**Background**

Many older people, and people recovering from an injury, need a light support on one side when they walk. An ordinary cane falls over when they let go of it, and they can't easily bend to pick it up. We want a low-priced, height-adjustable walking cane that stands by itself, for sale through pharmacies and supermarkets at 100,000 a year.

**Goals**

- Suit wrist heights from 750 to 920 mm above the floor, in steps of 30 mm or less.
- Let the user change the height without tools, with no more than 20 N on a finger or thumb.
- Carry a 100 kg user: 1,000 N down on the grip at any height, with the hand up to 50 mm to one side of the shaft. We want a margin of 1.5 on this.
- Stand alone at every height, and right itself from a tilt of 4 degrees.
- Neither rattle nor let the grip turn relative to the foot.
- Stay with the hand when the user lets go to open a door.
- Not come apart when drawn out by hand.

**Constraints**

- Mass: 450 g at most.
- Foot: 120 mm at most across its sides, so that it doesn't trip the walker.
- Use: about 2,000 steps a day, indoors and on wet paving.
- Spares: shops stock feet for 19 mm shafts and handles for 22 mm shafts. The cane must be 19 mm in diameter where the foot goes on and 22 mm where the handle goes on.
- Cost: about 5 euros to make, packed.
- Maker: a plastics moulder with a light metalworking line. It has no gas-assisted moulding, and can't deburr the inside of a long tube.

# The design

**What a 100 kg lean does to a thin shaft**

The spares fix the shaft at 22 mm under the handle and 19 mm at the foot, so one tube sliding in another is the natural layout. The load is 1,000 N, and it doesn't run down the axis, because the hand sits up to 50 mm to one side. I could bend the shaft into a swan neck and bring the hand over the axis. That adds a bending step and a longer tube. At 5 euros I keep a straight shaft and a one-sided grip, and accept the bending.

The upper tube is 22 x 1 mm. Taking the full 50 mm at a height hole, which is about right once the shaft bows under the load, 50 N·m on about 250 mm³ of remaining section gives some 200 MPa. With 17 MPa of direct load that is about 220 MPa. 6063-T6, at about 170 MPa guaranteed, would yield. 6061-T6, at about 240, would hold, but only to about 1,050 N at full height, and the margin asks for 1,500 N. There the bow, which grows faster than the load, takes the lever to about 67 mm: 101 N·m on the same section and 25 MPa of direct load make about 430 MPa. Each guide between the tubes then takes some 1,250 N, and if both give until the tubes touch, it is about 460 MPa. So both tubes are 7075-T6, at about 480. A thicker wall would eat into the play that clears the holes' burrs. The holes go on the side under the grip, which the bending squeezes, so their edges are not pulled open at each step.

Steel is stiffer and would bow less, but the two aluminium tubes weigh about 90 g each (66 mm² x 490 mm x 2.8 g/cm³ for the upper one). In steel the pair would weigh about 500 g, and even with half the wall it would take the cane past 450 g. Both tubes are drawn, cut, pierced and anodised.

**Holding the height with weak fingers**

A twist or lever clamp gives stepless height, but it must hold 1,000 N by friction. At a coefficient of 0.25 that takes 4,000 N of squeeze, which is no job for stiff hands. I choose a button through both tubes. It locks by shape and also keeps the tubes from turning.

Nine 6.2 mm holes at 25.4 mm pitch give 203 mm of stroke and grip heights from 731 to 934 mm. At the tallest setting the tubes still overlap by 74 mm. The thrust line runs from hand to foot, so halfway up, the lever is about 25 mm, and the shaft's bow adds nearly 20: some 43 N·m over 74 mm puts roughly 580 N on each guide. A shorter overlap would raise that.

The button is 6 mm brass, cold headed and nickel plated. In shear it sees 1,000 N / 28.3 mm² = 35 MPa. The hole edges are worse off: 1,000 / (6 x 1) = 167 MPa on the upper tube and 139 MPa on the lower tube's 1.2 mm wall. They will bed in a little.

Behind the button is a V of 0.8 x 10 mm stainless strip. It presses with about 5.5 N at rest and adds about 1.1 N/mm, so the 6 mm of release takes about 12 N. The thumb pushes the button flush, 5 mm, and the hole's edge cams the domed nose in the rest of the way. A tongue on the plug in the lower tube's top stops it at 6.8 mm, with the nose still inside the lower tube's hole.

**Half a millimetre of rattle**

The 19 mm tube has 0.5 mm of play a side in the 20 mm bore. A thicker upper wall would close this, but the pierced holes leave burrs inside that the maker can't remove, and the lower tube would scrape on them. So the play stays and mouldings at the two ends do the guiding. A polypropylene plug in the lower tube's top has a 19.8 mm rim, with a flat that passes clear of the holes. A polypropylene sleeve on the upper tube's foot has a 19.2 mm bore. Each leaves 0.1 mm a side before fitting. The rim is wider than the bore, so the same two pieces resist the tubes' parting.

That still leaves some rattle, so a nut on the sleeve draws a 20 degree cone over a split nylon ring and closes it on the lower tube. The ring only centres the tube; it carries none of the user's weight by design. One turn, 1.5 mm, opens the cone by 1.1 mm. A gap of about 1 mm between nut and flange lets the nut reach the ring first. The thread is only 0.6 mm high, so the nut strips off its mould core.

**A foot that stands and flexes**

At full height I put the centre of gravity roughly 430 mm up and 12 mm towards the grip. Three small feet 120 mm apart reach only 35 mm towards their sides. Even with one foot under the grip, which leaves 6 mm of the offset towards a side, (35 - 6) / 430 is 3.9 degrees: too little. Four broad pads on a 62 mm radius reach about 53 mm, which gives a little over 5 degrees and keeps the foot 107 mm across.

A metal frame with four rubber ends would need bending, joining and four more pieces. I mould the foot as one piece in a thermoplastic elastomer. It is hollow from below, with four legs round a centre post whose sole sits 1 mm higher. The legs land first and flex, then the post takes the load straight down. The tube's chamfered end would press on the elastomer with about 20 MPa and cut in. A 19 mm zinc-plated steel disc under it brings this to 1,000 / 284 = 3.5 MPa. Grooves 1.6 mm wide in the soles drain through arches between the legs. The 10 mm heel cools slowly, perhaps two minutes a shot, or about 3,300 machine hours a year. I accept that for a solid column under the tube.

**A grip too thick for one shot**

A comfortable grip is about 25 mm wide and 30 mm high. Solid, it would sink and cool for minutes, no straight core can follow its arch, and there is no gas assist. So it takes two shots. The first is a glass-filled polypropylene core with the tube's socket, a finned spine and an eye for the strap. The second is a plain polypropylene skin about 2 mm thick, which fills the slots between the fins and fuses with them. The core is gated on the horn, under the skin, so that the melt should run down the socket as a ring and leave no weld line where the tube stretches it.

The socket's eight ribs measure 21.8 mm across and grip the 22 mm tube without glue. The tube's end bears on a shoulder, and a key in its notch sets the direction. The wrist strap is bought braided cord, with its ends moulded into a small joiner.

**Pressed and snapped together**

The cost aim rules out screws and glue in the shaft: handle, plug, sleeve and foot are all pressed on, and plug and sleeve also snap into cross holes.

The button is riveted to its spring, and the squeezed V goes down the lower tube until the button finds its hole. The plug follows. The upper tube is pressed into the finished handle, then slid over the lower tube with the button held in. Sleeve, ring and nut come up from the foot end, since the plug's rim blocks the other way. Then come the foot with its disc, and the strap.

**Against the brief**

- Wrist heights 750 to 920 mm, steps up to 30 mm: met, 731 to 934 mm in steps of 25.4 mm.
- Up to 20 N, no tools: about 12 N on the button by calculation; friction at the hole's edge and the force to loosen the nut are to be tested.
- 1,000 N with a margin of 1.5: the load is carried by calculation, still to be tested, but the margin is missed. I estimate that the handle core reaches its lasting strength at 1,060 to 1,170 N. The upper tube isn't shown to hold 1,500 N: at up to 460 of its 480 MPa it has little to spare, and a wall under the nominal 1 mm can use that up. The sum has to be redone at the thinnest wall we allow, and tubes and guides are to be tested at that load. The core needs 1,500 / 1,060 = 1.42 times its strength, which a long-glass polypropylene, still able to fuse with the skin, has to prove under lasting load.
- Standing, 4 degrees: a little over 5 by estimate; to be tested.
- Foot up to 120 mm across its sides: met, 107 mm, though it measures 124 mm from corner to corner.
- Rattle: to be tested. Turning: the button and the key lock tubes and handle to within a degree or two, but the foot is held by friction alone; to be tested.
- Staying with the hand: met by the strap, whose loop is about 330 mm round and goes over the hand.
- Not coming apart: the ledge should bear about 110 N at the worst tolerances, but a firm pull with both hands can exceed that. Plug and sleeve need a stronger stop, which is then to be tested, as are the press fits of handle and foot. Past the last hole the cane must not be leant on, as a small sideways force would damage the sleeve. The lower tube therefore needs a red band, 80 to 100 mm below its top; it isn't in the model yet and must be added before release. At the last hole the nut covers the tube down to 102 mm, so the band comes out just past that hole. It is to be printed into the anodised layer before this is sealed, and adds no thickness under the ring. It leaves a strip 14 mm wide bare in line with the button's hole: at six of the nine heights a free height hole lies 98 mm below the lower tube's top, and red would show through it. The leaflet must tell the user to lean only when the button stands out of a hole, and never when red shows.
- Mass up to 450 g: met, about 410 g.
- Wet paving, and wear and fatigue at 2,000 steps a day: to be tested. A worn foot pulls off.
- Spares: met, 19 and 22 mm.
- 5 euros: not costed; I owe that sum, with packing, before release. The straight tubes, the press and snap joints and the one-piece foot serve it; the dearer tubes work against it, as a dearer core will.

The model that follows still has the short-glass core and the weak stop. I hold back the cane's release until both are changed and they and the tubes are proven, since a failed core or tube could let the user fall.

design.py (build123d, millimetres) builds the pieces and their assembly, and ends with product, the parts list, where each made piece names the folder of its shop programs. Its other words: bodies: what moves as one, the first standing still; joins: how the copies of a body hold; joints: a tree, each at 0 in the pose drawn; after: joints that move first; holds_by: the pair that keeps a setting, or hand, or load; flexible: thin and springy; stops: copies that meet at the end of a range; springs: their two ends; cables: drawn only; order: each copy with the way it comes from, and how far; show: about six seconds of the product at work; set: formed after fitting; comes_out: pulls right out; slack: loose by nature, but captive; carries: the load of its use; yearly: how many are made in a year; spec: the ratings, loads, sizes and flows of such a product; lead: screwed in along its way; aside: pushed off its place meanwhile.

FILE: design.py
"""Height-adjustable walking cane with a four-footed tip."""

from functools import cache
from math import cos, radians, sin, sqrt, tan

from build123d import *


DRAFT, FACE_DRAFT = 1, 4
PRESS = 0.15  # sleeve and plug: a tighter fit would open the one's bore and shrink the other's rim, which make the pull-out stop
PLAY, LEAD_IN = 0.25, 0.5  # mouldings on and in the tubes

# Tubes: the usual 22 and 19 mm cane sizes
UPPER_D, LOWER_D = 22, 19
UPPER_WALL, UPPER_L, LOWER_WALL, LOWER_L, TUBE_CHAMFER = 1, 490, 1.2, 478, 0.3
UPPER_BORE, LOWER_BORE = UPPER_D - 2 * UPPER_WALL, LOWER_D - 2 * LOWER_WALL
HOLE_D, HOLES, HOLE_PITCH, LOWEST_HOLE = 6.2, 9, 25.4, 52
HOLE_HEIGHTS = [LOWEST_HOLE + k * HOLE_PITCH for k in range(HOLES)]
SETTING = 7  # free holes below the button
BUTTON_AT = 22  # below the lower tube's top: at the pull-out stop the nut still covers the button
CATCH_D, CATCH_H, CATCH_AT = 5, 0.8, 12  # a cross hole in each tube, for the catches of sleeve and plug

# Tip
TIP_H, TIP_NECK_D, TIP_NECK_TAPER, TIP_NECK_ROUND = 62, 30, 5.5, 2.5
DOME_R, DOME_Z, DOME_ROUND = 70, -31, 1
PAD_R, PAD_H, PAD_LEDGE, PAD_ROUND = 62, 7, 1, 3
SCALLOP_R, SCALLOP_AT, SCALLOP_LEAN = 48, 90.5, 4
ARCH_W, ARCH_SIDE, ARCH_H = 20, 12, 16.5
RIBS, RIB_R, RIB_PITCH = 3, 1.7, 9
POST_D, POST_LIFT = 29, 1
TIP_WALL, WEB, BAY_R = 5, 4, 48  # hollow between the post and the solid toes
TREAD_W, TREAD_H, TREAD_RIM, TREAD_RINGS, SIPES, SIPE_PITCH = 1.6, 2.5, 2, (5, 10, 52, 57), 3, 8
TIP_FLOOR, TIP_BORE = 11, LOWER_D - 0.5  # socket for the 19 mm cane tube, over a solid heel
BARBS, BARB_R, BARB_H, BARB_PITCH = 5, 2, 0.25, 8  # ring ribs in the socket
DISC_D, DISC_T = LOWER_D, 2

# Snap button: a domed pin, riveted to a V of spring strip
BUTTON_D, BUTTON_PROUD, NOSE_D = 6, 5, 5.5
NOSE_ROUND = 2.7  # a full dome, which the hole's edge cams in once it is pressed flush
RIVET_D, RIVET_HEAD_D, RIVET_HEAD_H, RIVET_PLAY, FLANGE_D, BUTTON_EDGE = 3.5, 5, 1, 0.1, 7.5, 0.2
LEAF_T, LEAF_W, LEAF_L, LEAF_END, LEAF_BEND, LEAF_SPLAY, LEAF_CORNER = 0.8, 10, 45, 5, 3.2, 7.6, 1
LEAF_PRELOAD = 7  # degrees by which the free V stands wider
BUTTON_X = sqrt((LOWER_BORE / 2) ** 2 - (LEAF_W / 2) ** 2)  # the leaf's face, with both edges on the bore
FLANGE_T = sqrt((LOWER_BORE / 2 - BUTTON_EDGE) ** 2 - (FLANGE_D / 2 - BUTTON_EDGE) ** 2) + BUTTON_EDGE - BUTTON_X  # its rim is on the bore too
HEAD_L = UPPER_D / 2 + BUTTON_PROUD - BUTTON_X
BUTTON_PRESS, BUTTON_TRAVEL = 6.6, 6.8  # the nose clears upper tube and collar, and stays in the lower tube's hole
LEAF_R = LEAF_BEND + LEAF_T
FREE_LEG = (2 * BUTTON_X - LEAF_R * (1 + cos(radians(LEAF_SPLAY)))) / sin(radians(LEAF_SPLAY))
LEG_TIP = Vector(-2 * BUTTON_X, 0, FREE_LEG * cos(radians(LEAF_SPLAY)) - LEAF_R * sin(radians(LEAF_SPLAY)) - LEAF_L)

# Guide plug
PLUG_RIM_D, PLUG_RIM_H, PLUG_L, PLUG_SEAT, PLUG_BORE = UPPER_BORE - 0.2, 3, 16, 2.8, 13
RIM_FLAT = 9  # passes clear of the height holes' edges, and shows which way the plug goes in
ARM_W, ARM_SLIT, BACKSTOP_T, BACKSTOP_L = 5.5, 1.2, 3, BUTTON_AT + 3
BACKSTOP_X = BUTTON_X - LEAF_T - RIVET_HEAD_H - BUTTON_TRAVEL

# Collar
BAND_D, BAND_H, SHOULDER_H, COLLAR_D, SLEEVE_H, COLLAR_ROUND = 25.5, 13, 3, 32, 20, 1.2
NUT_D, NUT_H, NUT_BARREL_H, NUT_FOOT_D, NUT_FOOT_H, NUT_BLEND, NUT_GAP = 30, 24, 10, 24.5, 5, 12, 1
NUT_RIBS, NUT_RIB_R, NUT_RIB_L = 8, 1.4, 15
THREAD_D, THREAD_PITCH, THREAD_TURNS, THREAD_START, THREAD_PLAY = 26, 1.5, 4, -9, 0.15
THREAD_H, RIDGE_W = 0.6, 1.1  # shallow and round, so that the nut strips off its core
SLEEVE_SEAT, SPIGOT_L, NUT_BORE = 3, 10, LOWER_D + 0.6
SLEEVE_BORE = LOWER_D + 0.2  # guides the lower tube and stops the plug's rim
BAND_CATCH_H = 0.5  # lower than the plug's catches, as the closed band must stretch over the tube
RING_D, RING_H, RING_LAND, RING_SLIT, CONE = 22.2, 6, 3, 2, 20

# Handle. A row is one section of the grip: its back (x, z), flank (x, half width, z) and belly (x, z)
GRIP = [
    ((-15, 18), (0, 15, 18), (15, 18)),
    ((-15.5, 26), (0, 15, 22.5), (15.2, 19.5)),
    ((-17, 34), (0.5, 15, 27), (15.5, 21)),
    ((-20, 43), (1.5, 15, 31), (16, 22.5)),
    ((-21.5, 51), (3, 14.9, 34), (17, 24)),
    ((-21.5, 56), (4.5, 14.8, 36), (18, 25)),
    ((-19.5, 57.5), (6, 14.7, 37.5), (19, 25.7)),
    ((-14, 56.5), (8, 14.5, 39), (20.5, 26.5)),
    ((-5, 54.5), (11.5, 14.1, 40.5), (22.5, 27.2)),
    ((7, 55), (17, 13.6, 42), (25.5, 28)),
    ((20, 57), (25.5, 13, 43.5), (31, 29.5)),
    ((35, 60), (37.5, 12.6, 45.5), (40, 31.5)),
    ((50, 62.5), (51, 12.5, 47.5), (52, 33)),
    ((65, 63), (65, 12.5, 48), (65, 33.5)),
    ((80, 61.5), (78.5, 12.5, 46.5), (77, 32)),
    ((92, 58), (89, 12.3, 44), (86, 30)),
    ((103, 53), (98.5, 12, 40), (94, 27)),
]
NECK_D, NECK_H, BEAD_D, BEAD_H, BEAD_ROUND = 29.3, 18, 30, 8, 2
TAIL = Plane(Location((102, 0, 37.5), (0, 19, 0)))
TAIL_R, TAIL_OVAL, TAIL_ROUND, TAIL_CROWN, TAIL_FLARE, TAIL_WAIST = 19, 0.85, 1.6, 0.8, 9, 11.5
LUG = [(102.5, 48), (96, 31.5), (110, 32), (112.5, 37)]
LUG_T, LUG_ROUND, EYE_AT, EYE_D = 3, 2.5, (107.5, 37), 3.4
BUMPS, BUMP_R, BUMP_W, BUMP_BLEND = [(34.5, 32), (57.5, 35), (80, 33.5)], 4, 14, 2
CHEQUER_FROM, CHEQUER_COLUMNS, CHEQUER_ROWS = (-14, 0.1, 56.5), 94, 14
CHEQUER_PITCH, CHEQUER_FILL, CHEQUER_DEPTH = 2.5, 0.8, 0.25
SOCKET, SOCKET_ROOT_D, SOCKET_D, SOCKET_RIBS, SOCKET_RIB_W, SOCKET_PRESS = 36, 27.5, 26.5, 8, 4, 0.2  # pressed on the 22 mm cane tube
VAULT_D, VAULT_TOP_D, VAULT_H, VAULT_WALL = 19, 11.5, 12, 3  # the socket's conical roof, which ties the spine's back to it
CORE_SIZE, CORE_TAIL, CORE_TAIL_BACK = 0.85, 0.78, 2.2
CORE_WEB, SLOT_W, SLOT_DEPTH, SLOT_PITCH = 3.2, 3.6, 12, 6.8
SPINE = [(-22, 44), (0, 39.5), (14, 40.3), (28, 43.8), (62, 48.3), (85, 45), (105, 36.5)]
TIES, TIE_D = (0.5, 0.7, 0.9), 2.8  # holes along the spine, through which the grip's two sides meet

# Wrist strap: the joiner, and the ends of the cords in it
LEADER_D, LOOP_D = 1.4, 5
JOINER = [(0, 8.5, 12.5), (3, 11.5, 14), (20, 6.5, 10), (21.5, 5, 8.5)]  # height, width, depth
LOOP_END, FUSED, FUSED_H, KNOT_D, KNOT_AT = 9, (6.5, 10.4), 2, 4, 15  # the cords' ends in the joiner
JOINER_AT, JOINER_LEAN = (118.5, 0, -69.5), 10
UP, DOWN = (0, 0, 1), (0, 0, -1)
LEADER = [((115.8, -0.7, -54), (-0.17, 0, 1)), ((108.5, -0.7, 29), UP), ((108.5, -2.3, 33.5), UP), ((107.5, 0, 36), (0, 1, 0)),
          ((108.5, 2.3, 33.5), DOWN), ((109.5, 0.7, 29), DOWN), ((115.8, 0.7, -54), (0.17, 0, -1))]
HITCH = [((110, -2, 33), DOWN), ((109, -2, 29.5), (-1, 0, 0)), ((107, 0, 29.5), (0, 1, 0)), ((109, 2, 29.5), (1, 0, 0)), ((110, 2, 33), UP)]
LOOP = [((117, -2.5, -60.5), (0.17, 0, -1)), ((117, -2.5, -69.5), (-0.4, 0, -1)), ((111, -2.5, -97), DOWN), ((114, 0, -140), DOWN), ((113, 0, -190), DOWN),
        ((116, 0, -217), (0.3, 0, -1)), ((123.5, 0, -229), (1, 0, 0)), ((128.5, 0, -216), UP), ((129.5, 0, -170), UP), ((126, 0, -138), (-0.15, 0, 1)),
        ((118.5, 2.5, -95), (-0.1, 0, 1)), ((118.5, 2.5, -69.5), (-0.1, 0, 1)), ((117, 2.5, -60.5), (-0.17, 0, 1))]

# Heights in the product
LOWER_Z = TIP_FLOOR + DISC_T
PLUG_Z = LOWER_Z + LOWER_L
BUTTON_Z = PLUG_Z - BUTTON_AT
UPPER_Z = BUTTON_Z - HOLE_HEIGHTS[SETTING]
HANDLE_Z = UPPER_Z + UPPER_L - SOCKET
SLEEVE_Z = UPPER_Z - SLEEVE_SEAT
RING_Z = SLEEVE_Z - SPIGOT_L
NUT_Z = SLEEVE_Z - NUT_GAP
SPRING_AT = Vector(BUTTON_X, 0, BUTTON_Z)
DROP = NUT_Z - NUT_H - THREAD_PITCH - TIP_H  # the loosened nut meets the tip
LIFT = PLUG_Z - UPPER_Z  # the sleeve meets the plug's rim
NUT_OFF = THREAD_TURNS + 2  # turns

BASE = (Align.CENTER, Align.CENTER, Align.MIN)


def lean(height, angle=DRAFT):
    return height * tan(radians(angle))


def corner(sketch, point):
    return sketch.vertices().sort_by_distance(point)[0]


def catches(root, crest):
    """Two lugs, ramped on top, that snap into a tube's cross hole."""
    with BuildPart() as part:
        with BuildSketch(Plane.XZ):
            Polygon((root, -CATCH_D), (crest, -CATCH_D), (crest, 0), (root, CATCH_D / 2), align=None)
        revolve(axis=Axis.Z)
        Cylinder((CATCH_D - 2 * PLAY) / 2, 2 * UPPER_D, rotation=(90, 0, 0), mode=Mode.INTERSECT)
    return part.part


def grip_side(size=1):
    """One side of the grip, lofted along its three rails; size shrinks every section."""
    rails = [[Vector(p[0], 0, p[1]) if len(p) == 2 else Vector(p) for p in rail] for rail in zip(*GRIP)]
    rails = [Edge.make_spline(rail, parameters=list(range(len(GRIP)))).geom_adaptor() for rail in rails]
    sections = []
    for step in range(3 * len(GRIP) - 2):
        points = [Vector(rail.Value(step / 3)) for rail in rails]
        middle = Vector(points[1].X, 0, points[1].Z)
        back, flank, belly = (middle + (p - middle) * size for p in points)
        fullness = [(0, 0.85 * flank.Y + 0.6 * (flank - back).length, 0), (0, -1.7 * flank.Y, 0)]
        sections.append(Wire([Edge.make_spline([back, flank, belly], fullness, parameters=[0, 1, 2], scale=False)]))
    return Shell.make_loft(sections).face()


def grip_body(size=1):
    side = grip_side(size)
    ends = [Face(Wire([edge, edge.mirror(Plane.XZ)])) for edge in side.edges().sort_by(SortBy.LENGTH)[:2]]
    return Solid(Shell([side, side.mirror(Plane.XZ), *ends])).fix()


@cache
def chequer():
    """Four corners and the bottom of each diamond on one side of the grip's back; they fade toward the parting line."""
    side, step, grid, pits = grip_side(), CHEQUER_PITCH / 2, [], []

    def on_skin(point):
        return -Plane(side.location_at(point))

    crest = on_skin(Vector(CHEQUER_FROM))
    for _ in range(CHEQUER_COLUMNS):
        spots = [crest]
        for _ in range(CHEQUER_ROWS):
            across = spots[-1].z_dir.cross(Vector(1, 0, 0)).normalized()
            spots.append(on_skin(spots[-1].origin + across * step))
        grid.append(spots)
        crest = on_skin(crest.origin + Vector(crest.z_dir.Z, 0, -crest.z_dir.X) * step)
    for column in range(1, CHEQUER_COLUMNS - 1):
        for row in range(1 + column % 2, min(CHEQUER_ROWS, column + 4), 2):
            spot = grid[column][row]
            rim = [spot.origin + (grid[column + c][row + r].origin - spot.origin) * CHEQUER_FILL for c, r in ((1, 0), (0, 1), (-1, 0), (0, -1))]
            if TAIL.to_local_coords(spot.origin).X < -TAIL_FLARE:
                pits.append([*rim, spot.origin - spot.z_dir * min(CHEQUER_DEPTH, CHEQUER_FILL * spot.z_dir.Y)])
    return pits


def chequered(solid, sides=(1, -1)):
    """Sinks the diamonds into the grip, or raises them in its mould."""
    faces = solid.faces()
    for side in sides:
        pits = [[Vector(p.X, side * p.Y, p.Z) for p in pit] for pit in chequer()]
        skin = max((face for face in faces.filter_by(GeomType.BSPLINE) if side * face.position_at(0.5, 0.5).Y > 0), key=lambda face: face.area)
        faces.remove(skin)
        faces.append(skin.make_holes([Wire.make_polygon(pit[:4]) for pit in pits]))
        faces += [Face(Wire.make_polygon([pit[k], pit[(k + 1) % 4], pit[4]])) for pit in pits for k in range(4)]
    return Solid(Shell(faces))


def tail_flange(size=1):
    with BuildPart() as tail:
        with BuildSketch():
            with BuildLine():
                rim = CenterArc((0, TAIL_R - TAIL_ROUND), TAIL_ROUND, 0, 145)
                flare = TangentArc(rim @ 1, (-TAIL_FLARE, TAIL_WAIST), tangent=rim % 1)
                crown = TangentArc((TAIL_ROUND + TAIL_CROWN, 0), rim @ 0, tangent=(0, 1))
                Polyline(flare @ 1, (-TAIL_FLARE, 0), crown @ 0)
            make_face()
        revolve(axis=Axis.X)
        scale(by=(size, size * TAIL_OVAL, size), about=(0, 0, 0))
    return tail.part


def neck_outside():
    with BuildPart() as neck:
        with BuildSketch(Plane.XZ) as profile:
            Polygon((0, 0), (BEAD_D / 2, 0), (BEAD_D / 2, BEAD_H - LEAD_IN), (NECK_D / 2, BEAD_H), (NECK_D / 2, NECK_H),
                    (SOCKET_ROOT_D / 2, NECK_H + LEAD_IN), (SOCKET_D / 2, SOCKET + VAULT_WALL / 2), (0, SOCKET + VAULT_WALL), align=None)
            fillet(corner(profile, (BEAD_D / 2, 0)), BEAD_ROUND)
        revolve(axis=Axis.Z)
    return neck.part


def lug():
    with BuildPart() as eye:
        with BuildSketch(Plane.XZ) as outline:
            Polygon(*LUG, align=None)
            fillet(outline.vertices().sort_by(Axis.X)[-2:], LUG_ROUND)
            with Locations(EYE_AT):
                Circle(EYE_D / 2, mode=Mode.SUBTRACT)
        extrude(amount=LUG_T / 2, both=True)
    return eye.part


def socket():
    """The room for the upper tube: straight ribs grip it, the wall between them has draft, and a key enters its notch."""
    with BuildPart() as room:
        Cone(UPPER_D / 2 + lean(SOCKET, DRAFT / 2), UPPER_D / 2, SOCKET, align=BASE)
        with BuildSketch():
            with PolarLocations(UPPER_D / 2, SOCKET_RIBS):
                Rectangle(SOCKET_RIB_W, SOCKET_RIB_W)
            Circle((UPPER_D - SOCKET_PRESS) / 2, mode=Mode.SUBTRACT)
        extrude(amount=SOCKET, mode=Mode.SUBTRACT)
        with Locations(Location((0, 0, SOCKET), (0, 90, 0))):
            Cylinder((HOLE_D - PLAY) / 2, UPPER_D, align=BASE, mode=Mode.SUBTRACT)
        Cylinder(VAULT_D / 2, SOCKET, align=BASE)
        with Locations((0, 0, SOCKET)):
            Cone(VAULT_D / 2, VAULT_TOP_D / 2, VAULT_H, align=BASE)
        Cone(UPPER_D / 2 + LEAD_IN, UPPER_D / 2 - LEAD_IN, 4 * LEAD_IN, align=BASE)
    return room.part


@cache
def core_outside():
    with BuildPart() as slots:
        with BuildLine(Plane.XZ) as path:
            Spline(*SPINE)
        with BuildSketch(Plane(path.line @ 0, x_dir=(0, 1, 0), z_dir=path.line % 0)):
            with Locations([((CORE_WEB + SLOT_DEPTH) / 2, k * SLOT_PITCH) for k in (-1, 0, 1)]):
                Trapezoid(SLOT_W, SLOT_DEPTH, 90 - DRAFT, rotation=90)
            mirror(about=Plane.YZ)
        sweep(path=path.line)
        with Locations((0, 0, SOCKET)):
            Cone(VAULT_D / 2 + VAULT_WALL, VAULT_TOP_D / 2 + VAULT_WALL, VAULT_H + 2 * VAULT_WALL, align=BASE, mode=Mode.SUBTRACT)
    with BuildPart() as core:
        add(grip_body(CORE_SIZE))
        add(TAIL * Pos(-CORE_TAIL_BACK, 0, 0) * tail_flange(CORE_TAIL))
        add(slots.part, mode=Mode.SUBTRACT)
        with Locations([Location(path.line @ along, (90, 0, 0)) for along in TIES]):
            Cylinder(TIE_D / 2, SLOT_DEPTH, mode=Mode.SUBTRACT)
        add([neck_outside(), lug()])
    return core.part


def make_handle_core():
    """First shot: the neck with the tube's socket, a finned spine and the strap's eye."""
    with BuildPart() as core:
        add(core_outside())
        add(socket(), mode=Mode.SUBTRACT)
    return core.part


@cache
def grip_outside():
    with BuildPart() as bump:
        Sphere(BUMP_R, rotation=(0, -90, 0))
        scale(by=(1, BUMP_W / 2 / BUMP_R, 1), about=(0, 0, 0))
    with BuildPart() as grip:
        add(grip_body())
        add(TAIL * tail_flange())
        add([Pos(x, 0, z) * bump.part for x, z in BUMPS])
        fillet(grip.edges(Select.NEW), BUMP_BLEND)
    return grip.part


def make_grip():
    """Second shot, which fuses with the core. In one shot the arched grip would be 13 thick even round a core pin."""
    with BuildPart() as grip:
        add(grip_outside())
        add(core_outside(), mode=Mode.SUBTRACT)
    return chequered(grip.part)


def tube(outside, bore, length, holes, cross_hole, chamfered_ends):
    with BuildPart() as part:
        with BuildSketch():
            Circle(outside / 2)
            Circle(bore / 2, mode=Mode.SUBTRACT)
        extrude(amount=length)
        chamfer(part.edges().filter_by(GeomType.CIRCLE).group_by(SortBy.RADIUS)[-1].sort_by(Axis.Z)[:chamfered_ends], TUBE_CHAMFER)
        with BuildSketch(Plane.YZ), Locations([(0, z) for z in holes]):
            Circle(HOLE_D / 2)
        extrude(amount=outside, mode=Mode.SUBTRACT)
        with BuildSketch(Plane.XZ), Locations((0, cross_hole)):
            Circle(CATCH_D / 2)
        extrude(amount=outside, both=True, mode=Mode.SUBTRACT)
    return part.part


def make_upper_tube():
    """Half a hole in its top end is the notch for the handle's key."""
    return tube(UPPER_D, UPPER_BORE, UPPER_L, [*HOLE_HEIGHTS, UPPER_L], CATCH_AT, 2)


def make_lower_tube():
    return tube(LOWER_D, LOWER_BORE, LOWER_L, [LOWER_L - BUTTON_AT], LOWER_L - CATCH_AT, 1)


def button_profile(tail):
    with BuildSketch() as profile:
        Polygon(*tail, (RIVET_D / 2, 0), (FLANGE_D / 2, 0), (FLANGE_D / 2, FLANGE_T), (BUTTON_D / 2, FLANGE_T), (BUTTON_D / 2, HEAD_L - BUTTON_PROUD),
                (NOSE_D / 2, HEAD_L), (0, HEAD_L), align=None)
        fillet(corner(profile, (NOSE_D / 2, HEAD_L)), NOSE_ROUND)
        fillet([corner(profile, tail[1]), *profile.vertices().group_by(Axis.X)[-1]], BUTTON_EDGE)
    return profile.sketch


def make_button():
    """As riveted; the origin is on the flange's back."""
    back = -LEAF_T - RIVET_HEAD_H
    with BuildPart() as button:
        with BuildSketch(Plane.XZ):
            add(button_profile([(0, back), (RIVET_HEAD_D / 2, back), (RIVET_HEAD_D / 2, -LEAF_T), (RIVET_D / 2, -LEAF_T)]))
        revolve(axis=Axis.Z)
    return button.part


def make_spring():
    """One leg lies on the bore and holds the button square, the other bears on the far wall; the origin is the button's."""
    with BuildPart() as spring:
        with BuildLine(Plane.XZ) as path:
            Line((0, LEAF_END), (0, -LEAF_L))
            turn = CenterArc((-LEAF_R, -LEAF_L), LEAF_R, 0, LEAF_SPLAY - 180)
            PolarLine(turn @ 1, FREE_LEG, 90 + LEAF_SPLAY)
        with BuildSketch(Plane.XY.offset(LEAF_END)):
            Rectangle(LEAF_T, LEAF_W, align=(Align.MAX, Align.CENTER))
        sweep(path=path.wire())
        fillet([edge for edge in spring.edges() if edge.length < 2 * LEAF_T and edge.center().Z > -LEAF_L / 2], LEAF_CORNER)
        with Locations(Plane.YZ):
            Hole((RIVET_D + RIVET_PLAY) / 2, LEAF_T)
    return spring.part

def make_plug():
    """Slits free two arms that carry the catches, and a tongue behind the button stops it; the origin is under the rim."""
    shank = (LOWER_BORE + PRESS) / 2
    with BuildPart() as plug:
        with BuildSketch(Plane.XZ) as profile:
            Polygon((PLUG_BORE / 2, -PLUG_L), (LOWER_BORE / 2 - PLAY / 2, -PLUG_L), (shank, -PLUG_SEAT), (shank, 0), (PLUG_RIM_D / 2, 0),
                    (PLUG_RIM_D / 2, PLUG_RIM_H), (PLUG_BORE / 2 + lean(PLUG_L + PLUG_RIM_H), PLUG_RIM_H), align=None)
            chamfer(corner(profile, (PLUG_RIM_D / 2, PLUG_RIM_H)), 2 * LEAD_IN)
        revolve(axis=Axis.Z)
        split(bisect_by=Plane.YZ.offset(RIM_FLAT), keep=Keep.BOTTOM)
        with BuildSketch(Plane.XZ), Locations((0, -PLUG_L)), GridLocations(ARM_W + ARM_SLIT, 0, 2, 1):
            SlotOverall(2 * (PLUG_L - PLUG_SEAT - LEAD_IN), ARM_SLIT, rotation=90)
        extrude(amount=LOWER_D, both=True, mode=Mode.SUBTRACT)
        with BuildSketch(Plane.XZ):
            back = PLAY - LOWER_BORE / 2
            Polygon((back, -PLUG_L), (back, -BACKSTOP_L), (BACKSTOP_X, -BACKSTOP_L), (BACKSTOP_X, BACKSTOP_L - 2 * BUTTON_AT), (-PLUG_BORE / 2, -PLUG_L), align=None)
        extrude(amount=BACKSTOP_T / 2, both=True)
        add(Location((0, 0, -CATCH_AT), (180, 0, 0)) * catches(shank - LEAD_IN, LOWER_BORE / 2 + CATCH_H))
    return plug.part


def thread(root, crest, start):
    """Right-hand turns of the collar's 26 x 1.5 thread, rising from start."""
    sunk = root + (root - crest) / 3
    with BuildPart() as turn:
        with BuildSketch(Plane.XZ):
            with BuildLine():
                ridge = Bezier((sunk, -RIDGE_W / 2), (2 * crest - sunk, 0), (sunk, RIDGE_W / 2))
                Line(ridge @ 1, ridge @ 0)
            make_face()
        sweep(path=Edge.make_helix(THREAD_PITCH, THREAD_PITCH, root), is_frenet=True)
    return [Pos(0, 0, start + k * THREAD_PITCH) * turn.part for k in range(THREAD_TURNS)]


def make_sleeve():
    """The origin is under the flange."""
    seat, crest, band_z = (UPPER_D - PRESS) / 2, THREAD_D / 2 - THREAD_PLAY, SLEEVE_H - BAND_H
    root, bore_l = crest - THREAD_H, SPIGOT_L + SLEEVE_SEAT
    with BuildPart() as grooves:  # let the mould's lower slide reach the catches
        with Locations((0, 0, -SPIGOT_L)):
            Cone(seat + lean(bore_l, DRAFT / 2), seat, bore_l, align=BASE)
            Box(CATCH_D, COLLAR_D, bore_l, align=BASE, mode=Mode.INTERSECT)
    with BuildPart() as sleeve:
        with BuildSketch(Plane.XZ) as profile:
            Polygon((SLEEVE_BORE / 2 + lean(bore_l), -SPIGOT_L), (root, -SPIGOT_L), (root, 0), (COLLAR_D / 2, lean(COLLAR_D / 2 - root, FACE_DRAFT)),
                    (COLLAR_D / 2, band_z - SHOULDER_H), (BAND_D / 2 + lean(BAND_H), band_z), (BAND_D / 2, SLEEVE_H), (seat + LEAD_IN, SLEEVE_H),
                    (seat, SLEEVE_H - 2 * LEAD_IN), (seat, SLEEVE_SEAT), (SLEEVE_BORE / 2, SLEEVE_SEAT), align=None)
            fillet([*profile.vertices().group_by(Axis.X)[-1], corner(profile, (BAND_D / 2, band_z))], COLLAR_ROUND)
        revolve(axis=Axis.Z)
        add(thread(root, crest, THREAD_START))
        add(grooves.part, mode=Mode.SUBTRACT)
        add(Pos(0, 0, SLEEVE_SEAT + CATCH_AT) * catches(seat + PLAY, UPPER_D / 2 - BAND_CATCH_H))
    return sleeve.part


def make_ring():
    """A split cone, moulded at the lower tube's size; the origin is on its top face."""
    with BuildPart() as ring:
        with BuildSketch(Plane.XZ):
            Polygon((LOWER_D / 2, 0), (LOWER_D / 2, -RING_H), (RING_D / 2 - lean(RING_H - RING_LAND, CONE), -RING_H), (RING_D / 2, -RING_LAND),
                    (RING_D / 2, 0), align=None)
        revolve(axis=Axis.Z)
        with BuildSketch(Plane.XY.offset(-RING_H)), Locations((-LOWER_D / 2, 0)):
            Rectangle(LOWER_D / 2, RING_SLIT)
        extrude(amount=RING_H, taper=DRAFT, mode=Mode.SUBTRACT)
    return ring.part


def make_nut():
    """The origin is on its top face."""
    seat = RING_Z - RING_LAND - NUT_Z  # here the cone is as wide as the ring
    cone_top, cone_foot = seat + THREAD_PITCH, seat - (RING_D - NUT_BORE) / 2 / tan(radians(CONE))
    with BuildPart() as rib:
        with BuildLine(Plane.XZ) as path:
            ridge = PolarLine((COLLAR_D / 2 - NUT_RIB_R, NUT_RIB_R), 0.8 * NUT_BARREL_H, -90 - DRAFT)
            TangentArc(ridge @ 1, (NUT_FOOT_D / 2 - NUT_RIB_R / 2, -NUT_RIB_L), tangent=ridge % 1)
        with BuildSketch(Plane(path.line @ 0, z_dir=path.line % 0)):
            Circle(NUT_RIB_R)
        sweep()
        split(bisect_by=Plane.XY, keep=Keep.BOTTOM)
    with BuildPart() as nut:
        with BuildSketch(Plane.XZ) as profile:
            Polygon((0, 0), (0, -NUT_H), (NUT_FOOT_D / 2 - lean(NUT_FOOT_H), -NUT_H), (NUT_FOOT_D / 2, NUT_FOOT_H - NUT_H),
                    (NUT_D / 2 - lean(NUT_BARREL_H), -NUT_BARREL_H), (NUT_D / 2, 0), align=None)
            fillet(profile.vertices().sort_by(Axis.X)[3:5], NUT_BLEND)
            fillet(corner(profile, (NUT_FOOT_D / 2, -NUT_H)), COLLAR_ROUND)
        revolve(axis=Axis.Z)
        with PolarLocations(0, NUT_RIBS):
            add(rib.part)
        with BuildSketch(Plane.XZ):
            Polygon((0, 0), (0, -NUT_H), (NUT_BORE / 2 - lean(NUT_H + cone_foot), -NUT_H), (NUT_BORE / 2, cone_foot),
                    (RING_D / 2 + lean(cone_top - seat, CONE), cone_top), (THREAD_D / 2, -SPIGOT_L), (THREAD_D / 2 + lean(SPIGOT_L), 0), align=None)
        revolve(axis=Axis.Z, mode=Mode.SUBTRACT)
        add(thread(THREAD_D / 2, THREAD_D / 2 - THREAD_H, THREAD_START + NUT_GAP + THREAD_PITCH / 2))
    return nut.part


def tip_dome():
    """The legs' outside: a sphere's cap with a scallop between each two legs."""
    foot = SCALLOP_R + PAD_LEDGE
    with BuildPart() as dome:
        with Locations((0, 0, DOME_Z)):
            Sphere(DOME_R)
        split(bisect_by=Plane.XY.offset(PAD_H))
        with Locations((0, 0, PAD_H)), PolarLocations(SCALLOP_AT, 4):
            Cone(foot, foot + lean(TIP_H, SCALLOP_LEAN), TIP_H, align=BASE, mode=Mode.SUBTRACT)
        fillet(dome.edges(Select.NEW).filter_by(GeomType.BSPLINE), DOME_ROUND)
    return dome.part


def tread():
    """Ring grooves and sipes in the soles of pads and post; they drain into the hollow, and out through the arches."""
    with BuildPart() as grooves:
        with BuildSketch():
            for r in sorted(TREAD_RINGS, reverse=True):
                Circle(r + TREAD_W / 2)
                Circle(r - TREAD_W / 2, mode=Mode.SUBTRACT)
            with PolarLocations(0, 2, 45, 180):
                Rectangle(POST_D + TREAD_W, TREAD_W)
            with PolarLocations(BAY_R, 4, 45), GridLocations(0, SIPE_PITCH, 1, SIPES):
                Rectangle(2 * (PAD_R - BAY_R), TREAD_W)
            Circle(max(TREAD_RINGS) + TREAD_W / 2, mode=Mode.INTERSECT)
            with PolarLocations(SCALLOP_AT, 4):
                Circle(SCALLOP_R + TREAD_RIM, mode=Mode.SUBTRACT)
        extrude(amount=TREAD_H)
    return grooves.part


def make_tip():
    neck_z = DOME_Z + DOME_R - TIP_WALL
    with BuildPart() as ribs:
        for aside in (RIB_PITCH * (k - RIBS // 2) for k in range(RIBS)):
            with Locations(Location((0, aside, DOME_Z), (90, 0, 0))):
                Torus(sqrt(DOME_R**2 - aside**2), RIB_R)
        split(bisect_by=Plane.XY.offset(PAD_H))
        split(bisect_by=Plane.YZ.offset(LOWER_D / 2))
    with BuildSketch() as bay:
        Circle(BAY_R)
        with PolarLocations(SCALLOP_AT, 4):
            Circle(SCALLOP_R + PAD_LEDGE + TIP_WALL, mode=Mode.SUBTRACT)
    with BuildPart() as underside:
        with BuildSketch():
            add(bay.sketch)
            with PolarLocations(0, 2, 45, 180):
                Rectangle(2 * PAD_R, WEB, mode=Mode.SUBTRACT)
        extrude(amount=DOME_Z + DOME_R, taper=DRAFT)
        with Locations((0, 0, DOME_Z)):
            Sphere(DOME_R - TIP_WALL, mode=Mode.INTERSECT)
    with BuildPart() as arch:
        with BuildSketch(Plane.YZ.offset(POST_D)):
            with BuildLine():
                top = ThreePointArc((-ARCH_W / 2, ARCH_SIDE), (0, ARCH_H), (ARCH_W / 2, ARCH_SIDE))
                Polyline(top @ 1, (ARCH_W / 2 + lean(ARCH_SIDE), 0), (-ARCH_W / 2 - lean(ARCH_SIDE), 0), top @ 0)
            make_face()
        extrude(amount=POST_D, dir=(1, 0, 0))
    with BuildPart() as tip:
        add(tip_dome())
        with PolarLocations(0, 4, 45):
            add(ribs.part)
        with BuildSketch() as pads:
            Circle(PAD_R)
            with PolarLocations(SCALLOP_AT, 4):
                Circle(SCALLOP_R, mode=Mode.SUBTRACT)
                Rectangle(2 * SCALLOP_AT, ARCH_W - PAD_LEDGE, mode=Mode.SUBTRACT)
            add(offset(bay.sketch, -PAD_LEDGE, mode=Mode.PRIVATE), mode=Mode.SUBTRACT)
            fillet([v for v in pads.vertices() if max(abs(v.X), abs(v.Y)) > SCALLOP_AT - SCALLOP_R], PAD_ROUND)
        extrude(amount=PAD_H, taper=DRAFT)
        add(underside.part, mode=Mode.SUBTRACT)
        with PolarLocations(0, 4):
            add(arch.part, mode=Mode.SUBTRACT)
        with BuildSketch(Plane.XZ) as column:  # centre post and neck
            Polygon((0, POST_LIFT), (POST_D / 2, POST_LIFT), (POST_D / 2 + lean(neck_z), neck_z),
                    (TIP_NECK_D / 2 + lean(TIP_H - neck_z, TIP_NECK_TAPER), neck_z), (TIP_NECK_D / 2, TIP_H), (0, TIP_H), align=None)
            fillet(corner(column, (TIP_NECK_D / 2, TIP_H)), TIP_NECK_ROUND)
        revolve(axis=Axis.Z)
        with BuildSketch(Plane.XZ):  # barbed socket
            Polygon((0, TIP_FLOOR), (TIP_BORE / 2, TIP_FLOOR), (TIP_BORE / 2, TIP_H - 2 * LEAD_IN), (TIP_BORE / 2 + LEAD_IN, TIP_H), (0, TIP_H), align=None)
            with Locations([(TIP_BORE / 2 + BARB_R - BARB_H, TIP_H - (k + 0.5) * BARB_PITCH) for k in range(BARBS)]):
                Circle(BARB_R, mode=Mode.SUBTRACT)
        revolve(axis=Axis.Z, mode=Mode.SUBTRACT)
        add(tread(), mode=Mode.SUBTRACT)
    return tip.part


def make_disc():
    with BuildPart() as disc:
        Cylinder(DISC_D / 2, DISC_T, align=BASE)
    return disc.part


def cord_ends(beyond=0):
    """Both hot-cut ends of the wrist loop side by side, and the leader's two strands with their knot."""
    with BuildPart() as ends:
        for width, depth, z0, z1 in ((LOOP_D, 2 * LOOP_D, -beyond, LOOP_END - FUSED_H), (*FUSED, LOOP_END - FUSED_H, LOOP_END),
                                     (LEADER_D, 2 * LEADER_D, LOOP_END, JOINER[-1][0] + beyond)):
            with BuildSketch(Plane.XY.offset(z0)):
                SlotOverall(depth, width, rotation=90)
            extrude(amount=z1 - z0)
        with Locations((0, 0, KNOT_AT)):
            Sphere(KNOT_D / 2)
    return ends.part


def make_joiner():
    """Moulded over the cords' ends; the origin is in its mouth."""
    with BuildPart() as joiner:
        for z, width, depth in JOINER:
            with BuildSketch(Plane.XY.offset(z)):
                RectangleRounded(width, depth, width / 3)
        loft(ruled=True)
        add(cord_ends(), mode=Mode.SUBTRACT)
    return joiner.part


def cord(d, places):
    return {"d": d, "finish": "black fabric", "through": [["top" if z > 0 else "strap", [x, y, HANDLE_Z + z], way] for (x, y, z), way in places]}


if __name__ == "__main__":
    assembly = Compound(children=[
        Location((0, 0, 0)) * make_tip(),  # Tip-1
        Location((0, 0, TIP_FLOOR)) * make_disc(),  # Load disc-1
        Location((0, 0, LOWER_Z)) * make_lower_tube(),  # Lower tube-1
        Location((0, 0, PLUG_Z)) * make_plug(),  # Guide plug-1
        Location(SPRING_AT, (0, 90, 0)) * make_button(),  # Button-1
        Location(SPRING_AT) * make_spring(),  # Button spring-1
        Location((0, 0, UPPER_Z)) * make_upper_tube(),  # Upper tube-1
        Location((0, 0, SLEEVE_Z)) * make_sleeve(),  # Collar sleeve-1
        Location((0, 0, RING_Z)) * make_ring(),  # Clamp ring-1
        Location((0, 0, NUT_Z)) * make_nut(),  # Collar nut-1
        Location((0, 0, HANDLE_Z)) * make_handle_core(),  # Handle core-1
        Location((0, 0, HANDLE_Z)) * make_grip(),  # Grip-1
        Location(Vector(0, 0, HANDLE_Z) + JOINER_AT, (0, -JOINER_LEAN, 0)) * make_joiner(),  # Strap joiner-1
    ])

product = {
    "name": "Adjustable walking cane with a four-footed tip",
    "yearly": 100000,
    "pieces": {
        "Tip": {"folder": "tip", "material": "TPE", "finish": "black plastic"},
        "Load disc": {"folder": "disc", "material": "steel DC01", "finish": "zinc steel"},
        "Lower tube": {"folder": "lower_tube", "material": "aluminium 7075-T6", "finish": "aluminium"},
        "Guide plug": {"folder": "plug", "material": "PP", "finish": "white plastic"},
        "Button": {"folder": "button", "material": "brass C260", "finish": "nickel", "set": True},
        "Button spring": {"folder": "spring", "material": "stainless spring steel 301", "finish": "stainless steel", "flexible": True},
        "Upper tube": {"folder": "upper_tube", "material": "aluminium 7075-T6", "finish": "aluminium"},
        "Collar sleeve": {"folder": "sleeve", "material": "PP", "finish": "black plastic"},
        "Clamp ring": {"folder": "ring", "material": "PA6", "finish": "white plastic", "flexible": True},
        "Collar nut": {"folder": "nut", "material": "PP", "finish": "black plastic"},
        "Handle core": {"folder": "handle_core", "material": "PP-GF30", "finish": "black plastic"},
        "Grip": {"folder": "grip", "material": "PP", "finish": "black plastic"},
        "Strap joiner": {"folder": "joiner", "material": "PP", "finish": "black plastic"},
    },
    "bodies": {
        "foot": ["Tip-1", "Load disc-1", "Lower tube-1", "Guide plug-1", "Button spring-1"],
        "button": ["Button-1"],  # riveted to the spring's leaf, which bends between the two bodies
        "top": ["Upper tube-1", "Collar sleeve-1", "Clamp ring-1", "Handle core-1", "Grip-1"],
        "nut": ["Collar nut-1"],
        "strap": ["Strap joiner-1"],
    },
    "joins": [
        ["Lower tube-1", "Tip-1", "press"],
        ["Guide plug-1", "Lower tube-1", "press"],
        ["Guide plug-1", "Lower tube-1", "snap"],
        ["Collar sleeve-1", "Upper tube-1", "press"],
        ["Collar sleeve-1", "Upper tube-1", "snap"],
        ["Upper tube-1", "Handle core-1", "press"],
        ["Grip-1", "Handle core-1", "overmould"],
    ],
    "joints": [
        {"name": "button", "type": "slide", "on": "foot", "moves": "button", "at": [BUTTON_X, 0, BUTTON_Z], "axis": [-1, 0, 0], "range": [0, BUTTON_TRAVEL]},
        {"name": "height", "type": "slide", "on": "foot", "moves": "top", "at": [0, 0, BUTTON_Z], "axis": UP, "range": [-DROP, LIFT],
         "after": {"nut": -360, "button": BUTTON_PRESS}, "holds_by": ["Button-1", "Upper tube-1"]},
        {"name": "nut", "type": "screw", "on": "top", "moves": "nut", "at": [0, 0, NUT_Z], "axis": UP, "pitch": THREAD_PITCH, "range": [-360 * NUT_OFF, 0],
         "comes_out": True},
        {"name": "strap", "type": "hinge", "on": "top", "moves": "strap", "at": [EYE_AT[0], 0, HANDLE_Z + EYE_AT[1]], "axis": [0, 1, 0],
         "slack": True},  # the joiner swings every way on the leader
    ],
    "stops": [
        {"joint": "button", "at": 0, "between": ["Button-1", "Lower tube-1"]},
        {"joint": "button", "at": BUTTON_TRAVEL, "between": ["Button-1", "Guide plug-1"]},
        {"joint": "height", "at": LIFT, "between": ["Collar sleeve-1", "Guide plug-1"]},
        {"joint": "height", "at": -DROP, "between": ["Collar nut-1", "Tip-1"]},
        {"joint": "nut", "at": 0, "between": ["Collar nut-1", "Clamp ring-1"]},
    ],
    "springs": [{"copy": "Button spring-1", "from": ["foot", SPRING_AT + LEG_TIP], "to": ["button", SPRING_AT + Vector(0, 0, LEAF_END)]}],
    # Leader and hitch are one cord
    "cables": [cord(LEADER_D, LEADER), cord(LEADER_D, HITCH), cord(LOOP_D, LOOP)],
    "order": [
        {"put": ["Lower tube-1"]},
        {"group": "catch", "steps": [{"put": ["Button spring-1"]}, {"put": ["Button-1"], "from": [1, 0, 0], "travel": 10}]},
        {"put": ["@catch"], "path": [[-HEAD_L, 0, 0], [0, 0, 80]]},  # the V is squeezed, not shifted
        {"put": ["Guide plug-1"], "from": UP, "travel": 30},
        {"group": "upper", "steps": [
            {"put": ["Handle core-1"]},
            {"put": ["Grip-1"], "from": [1, 0, 0], "travel": 140},  # not pushed on but moulded over the core
            {"put": ["Upper tube-1"], "from": DOWN, "travel": 40},
        ]},
        {"put": ["@upper"], "from": UP, "travel": 280, "aside": {"Button-1": [-BUTTON_PRESS, 0, 0]}},
        {"put": ["Collar sleeve-1"], "from": DOWN, "travel": 250},
        {"put": ["Clamp ring-1"], "from": DOWN, "travel": 220},
        {"put": ["Collar nut-1"], "path": [[0, 0, -NUT_OFF * THREAD_PITCH], [0, 0, -220]], "lead": THREAD_PITCH, "at": [0, 0, NUT_Z]},
        {"group": "base", "steps": [{"put": ["Tip-1"]}, {"put": ["Load disc-1"], "from": UP, "travel": 55}]},
        {"put": ["@base"], "from": DOWN, "travel": 55},
        {"put": ["Strap joiner-1"], "from": DOWN, "travel": 25},  # comes with its cords, and the leader is hitched through the eye
    ],
    "show": [
        {"move": {"nut": -360}, "seconds": 1},
        {"move": {"button": BUTTON_PRESS}, "seconds": 0.6},
        {"move": {"height": SETTING * HOLE_PITCH}, "seconds": 2.5},
        {"move": {"button": 0}, "seconds": 0.4},
        {"move": {"nut": 0}, "seconds": 1.5},
    ],
    "carries": [{"on": ["Grip-1"], "newtons": 1000, "way": [-lean(1, 3), 0, -1]}],  # a 100 kg user; the thrust runs from hand to tip
    "spec": {"size": [None, None, 756], "grams": 410, "work": [{"drive": "button", "by": "finger", "out": "button", "travel": BUTTON_PRESS}]},
}
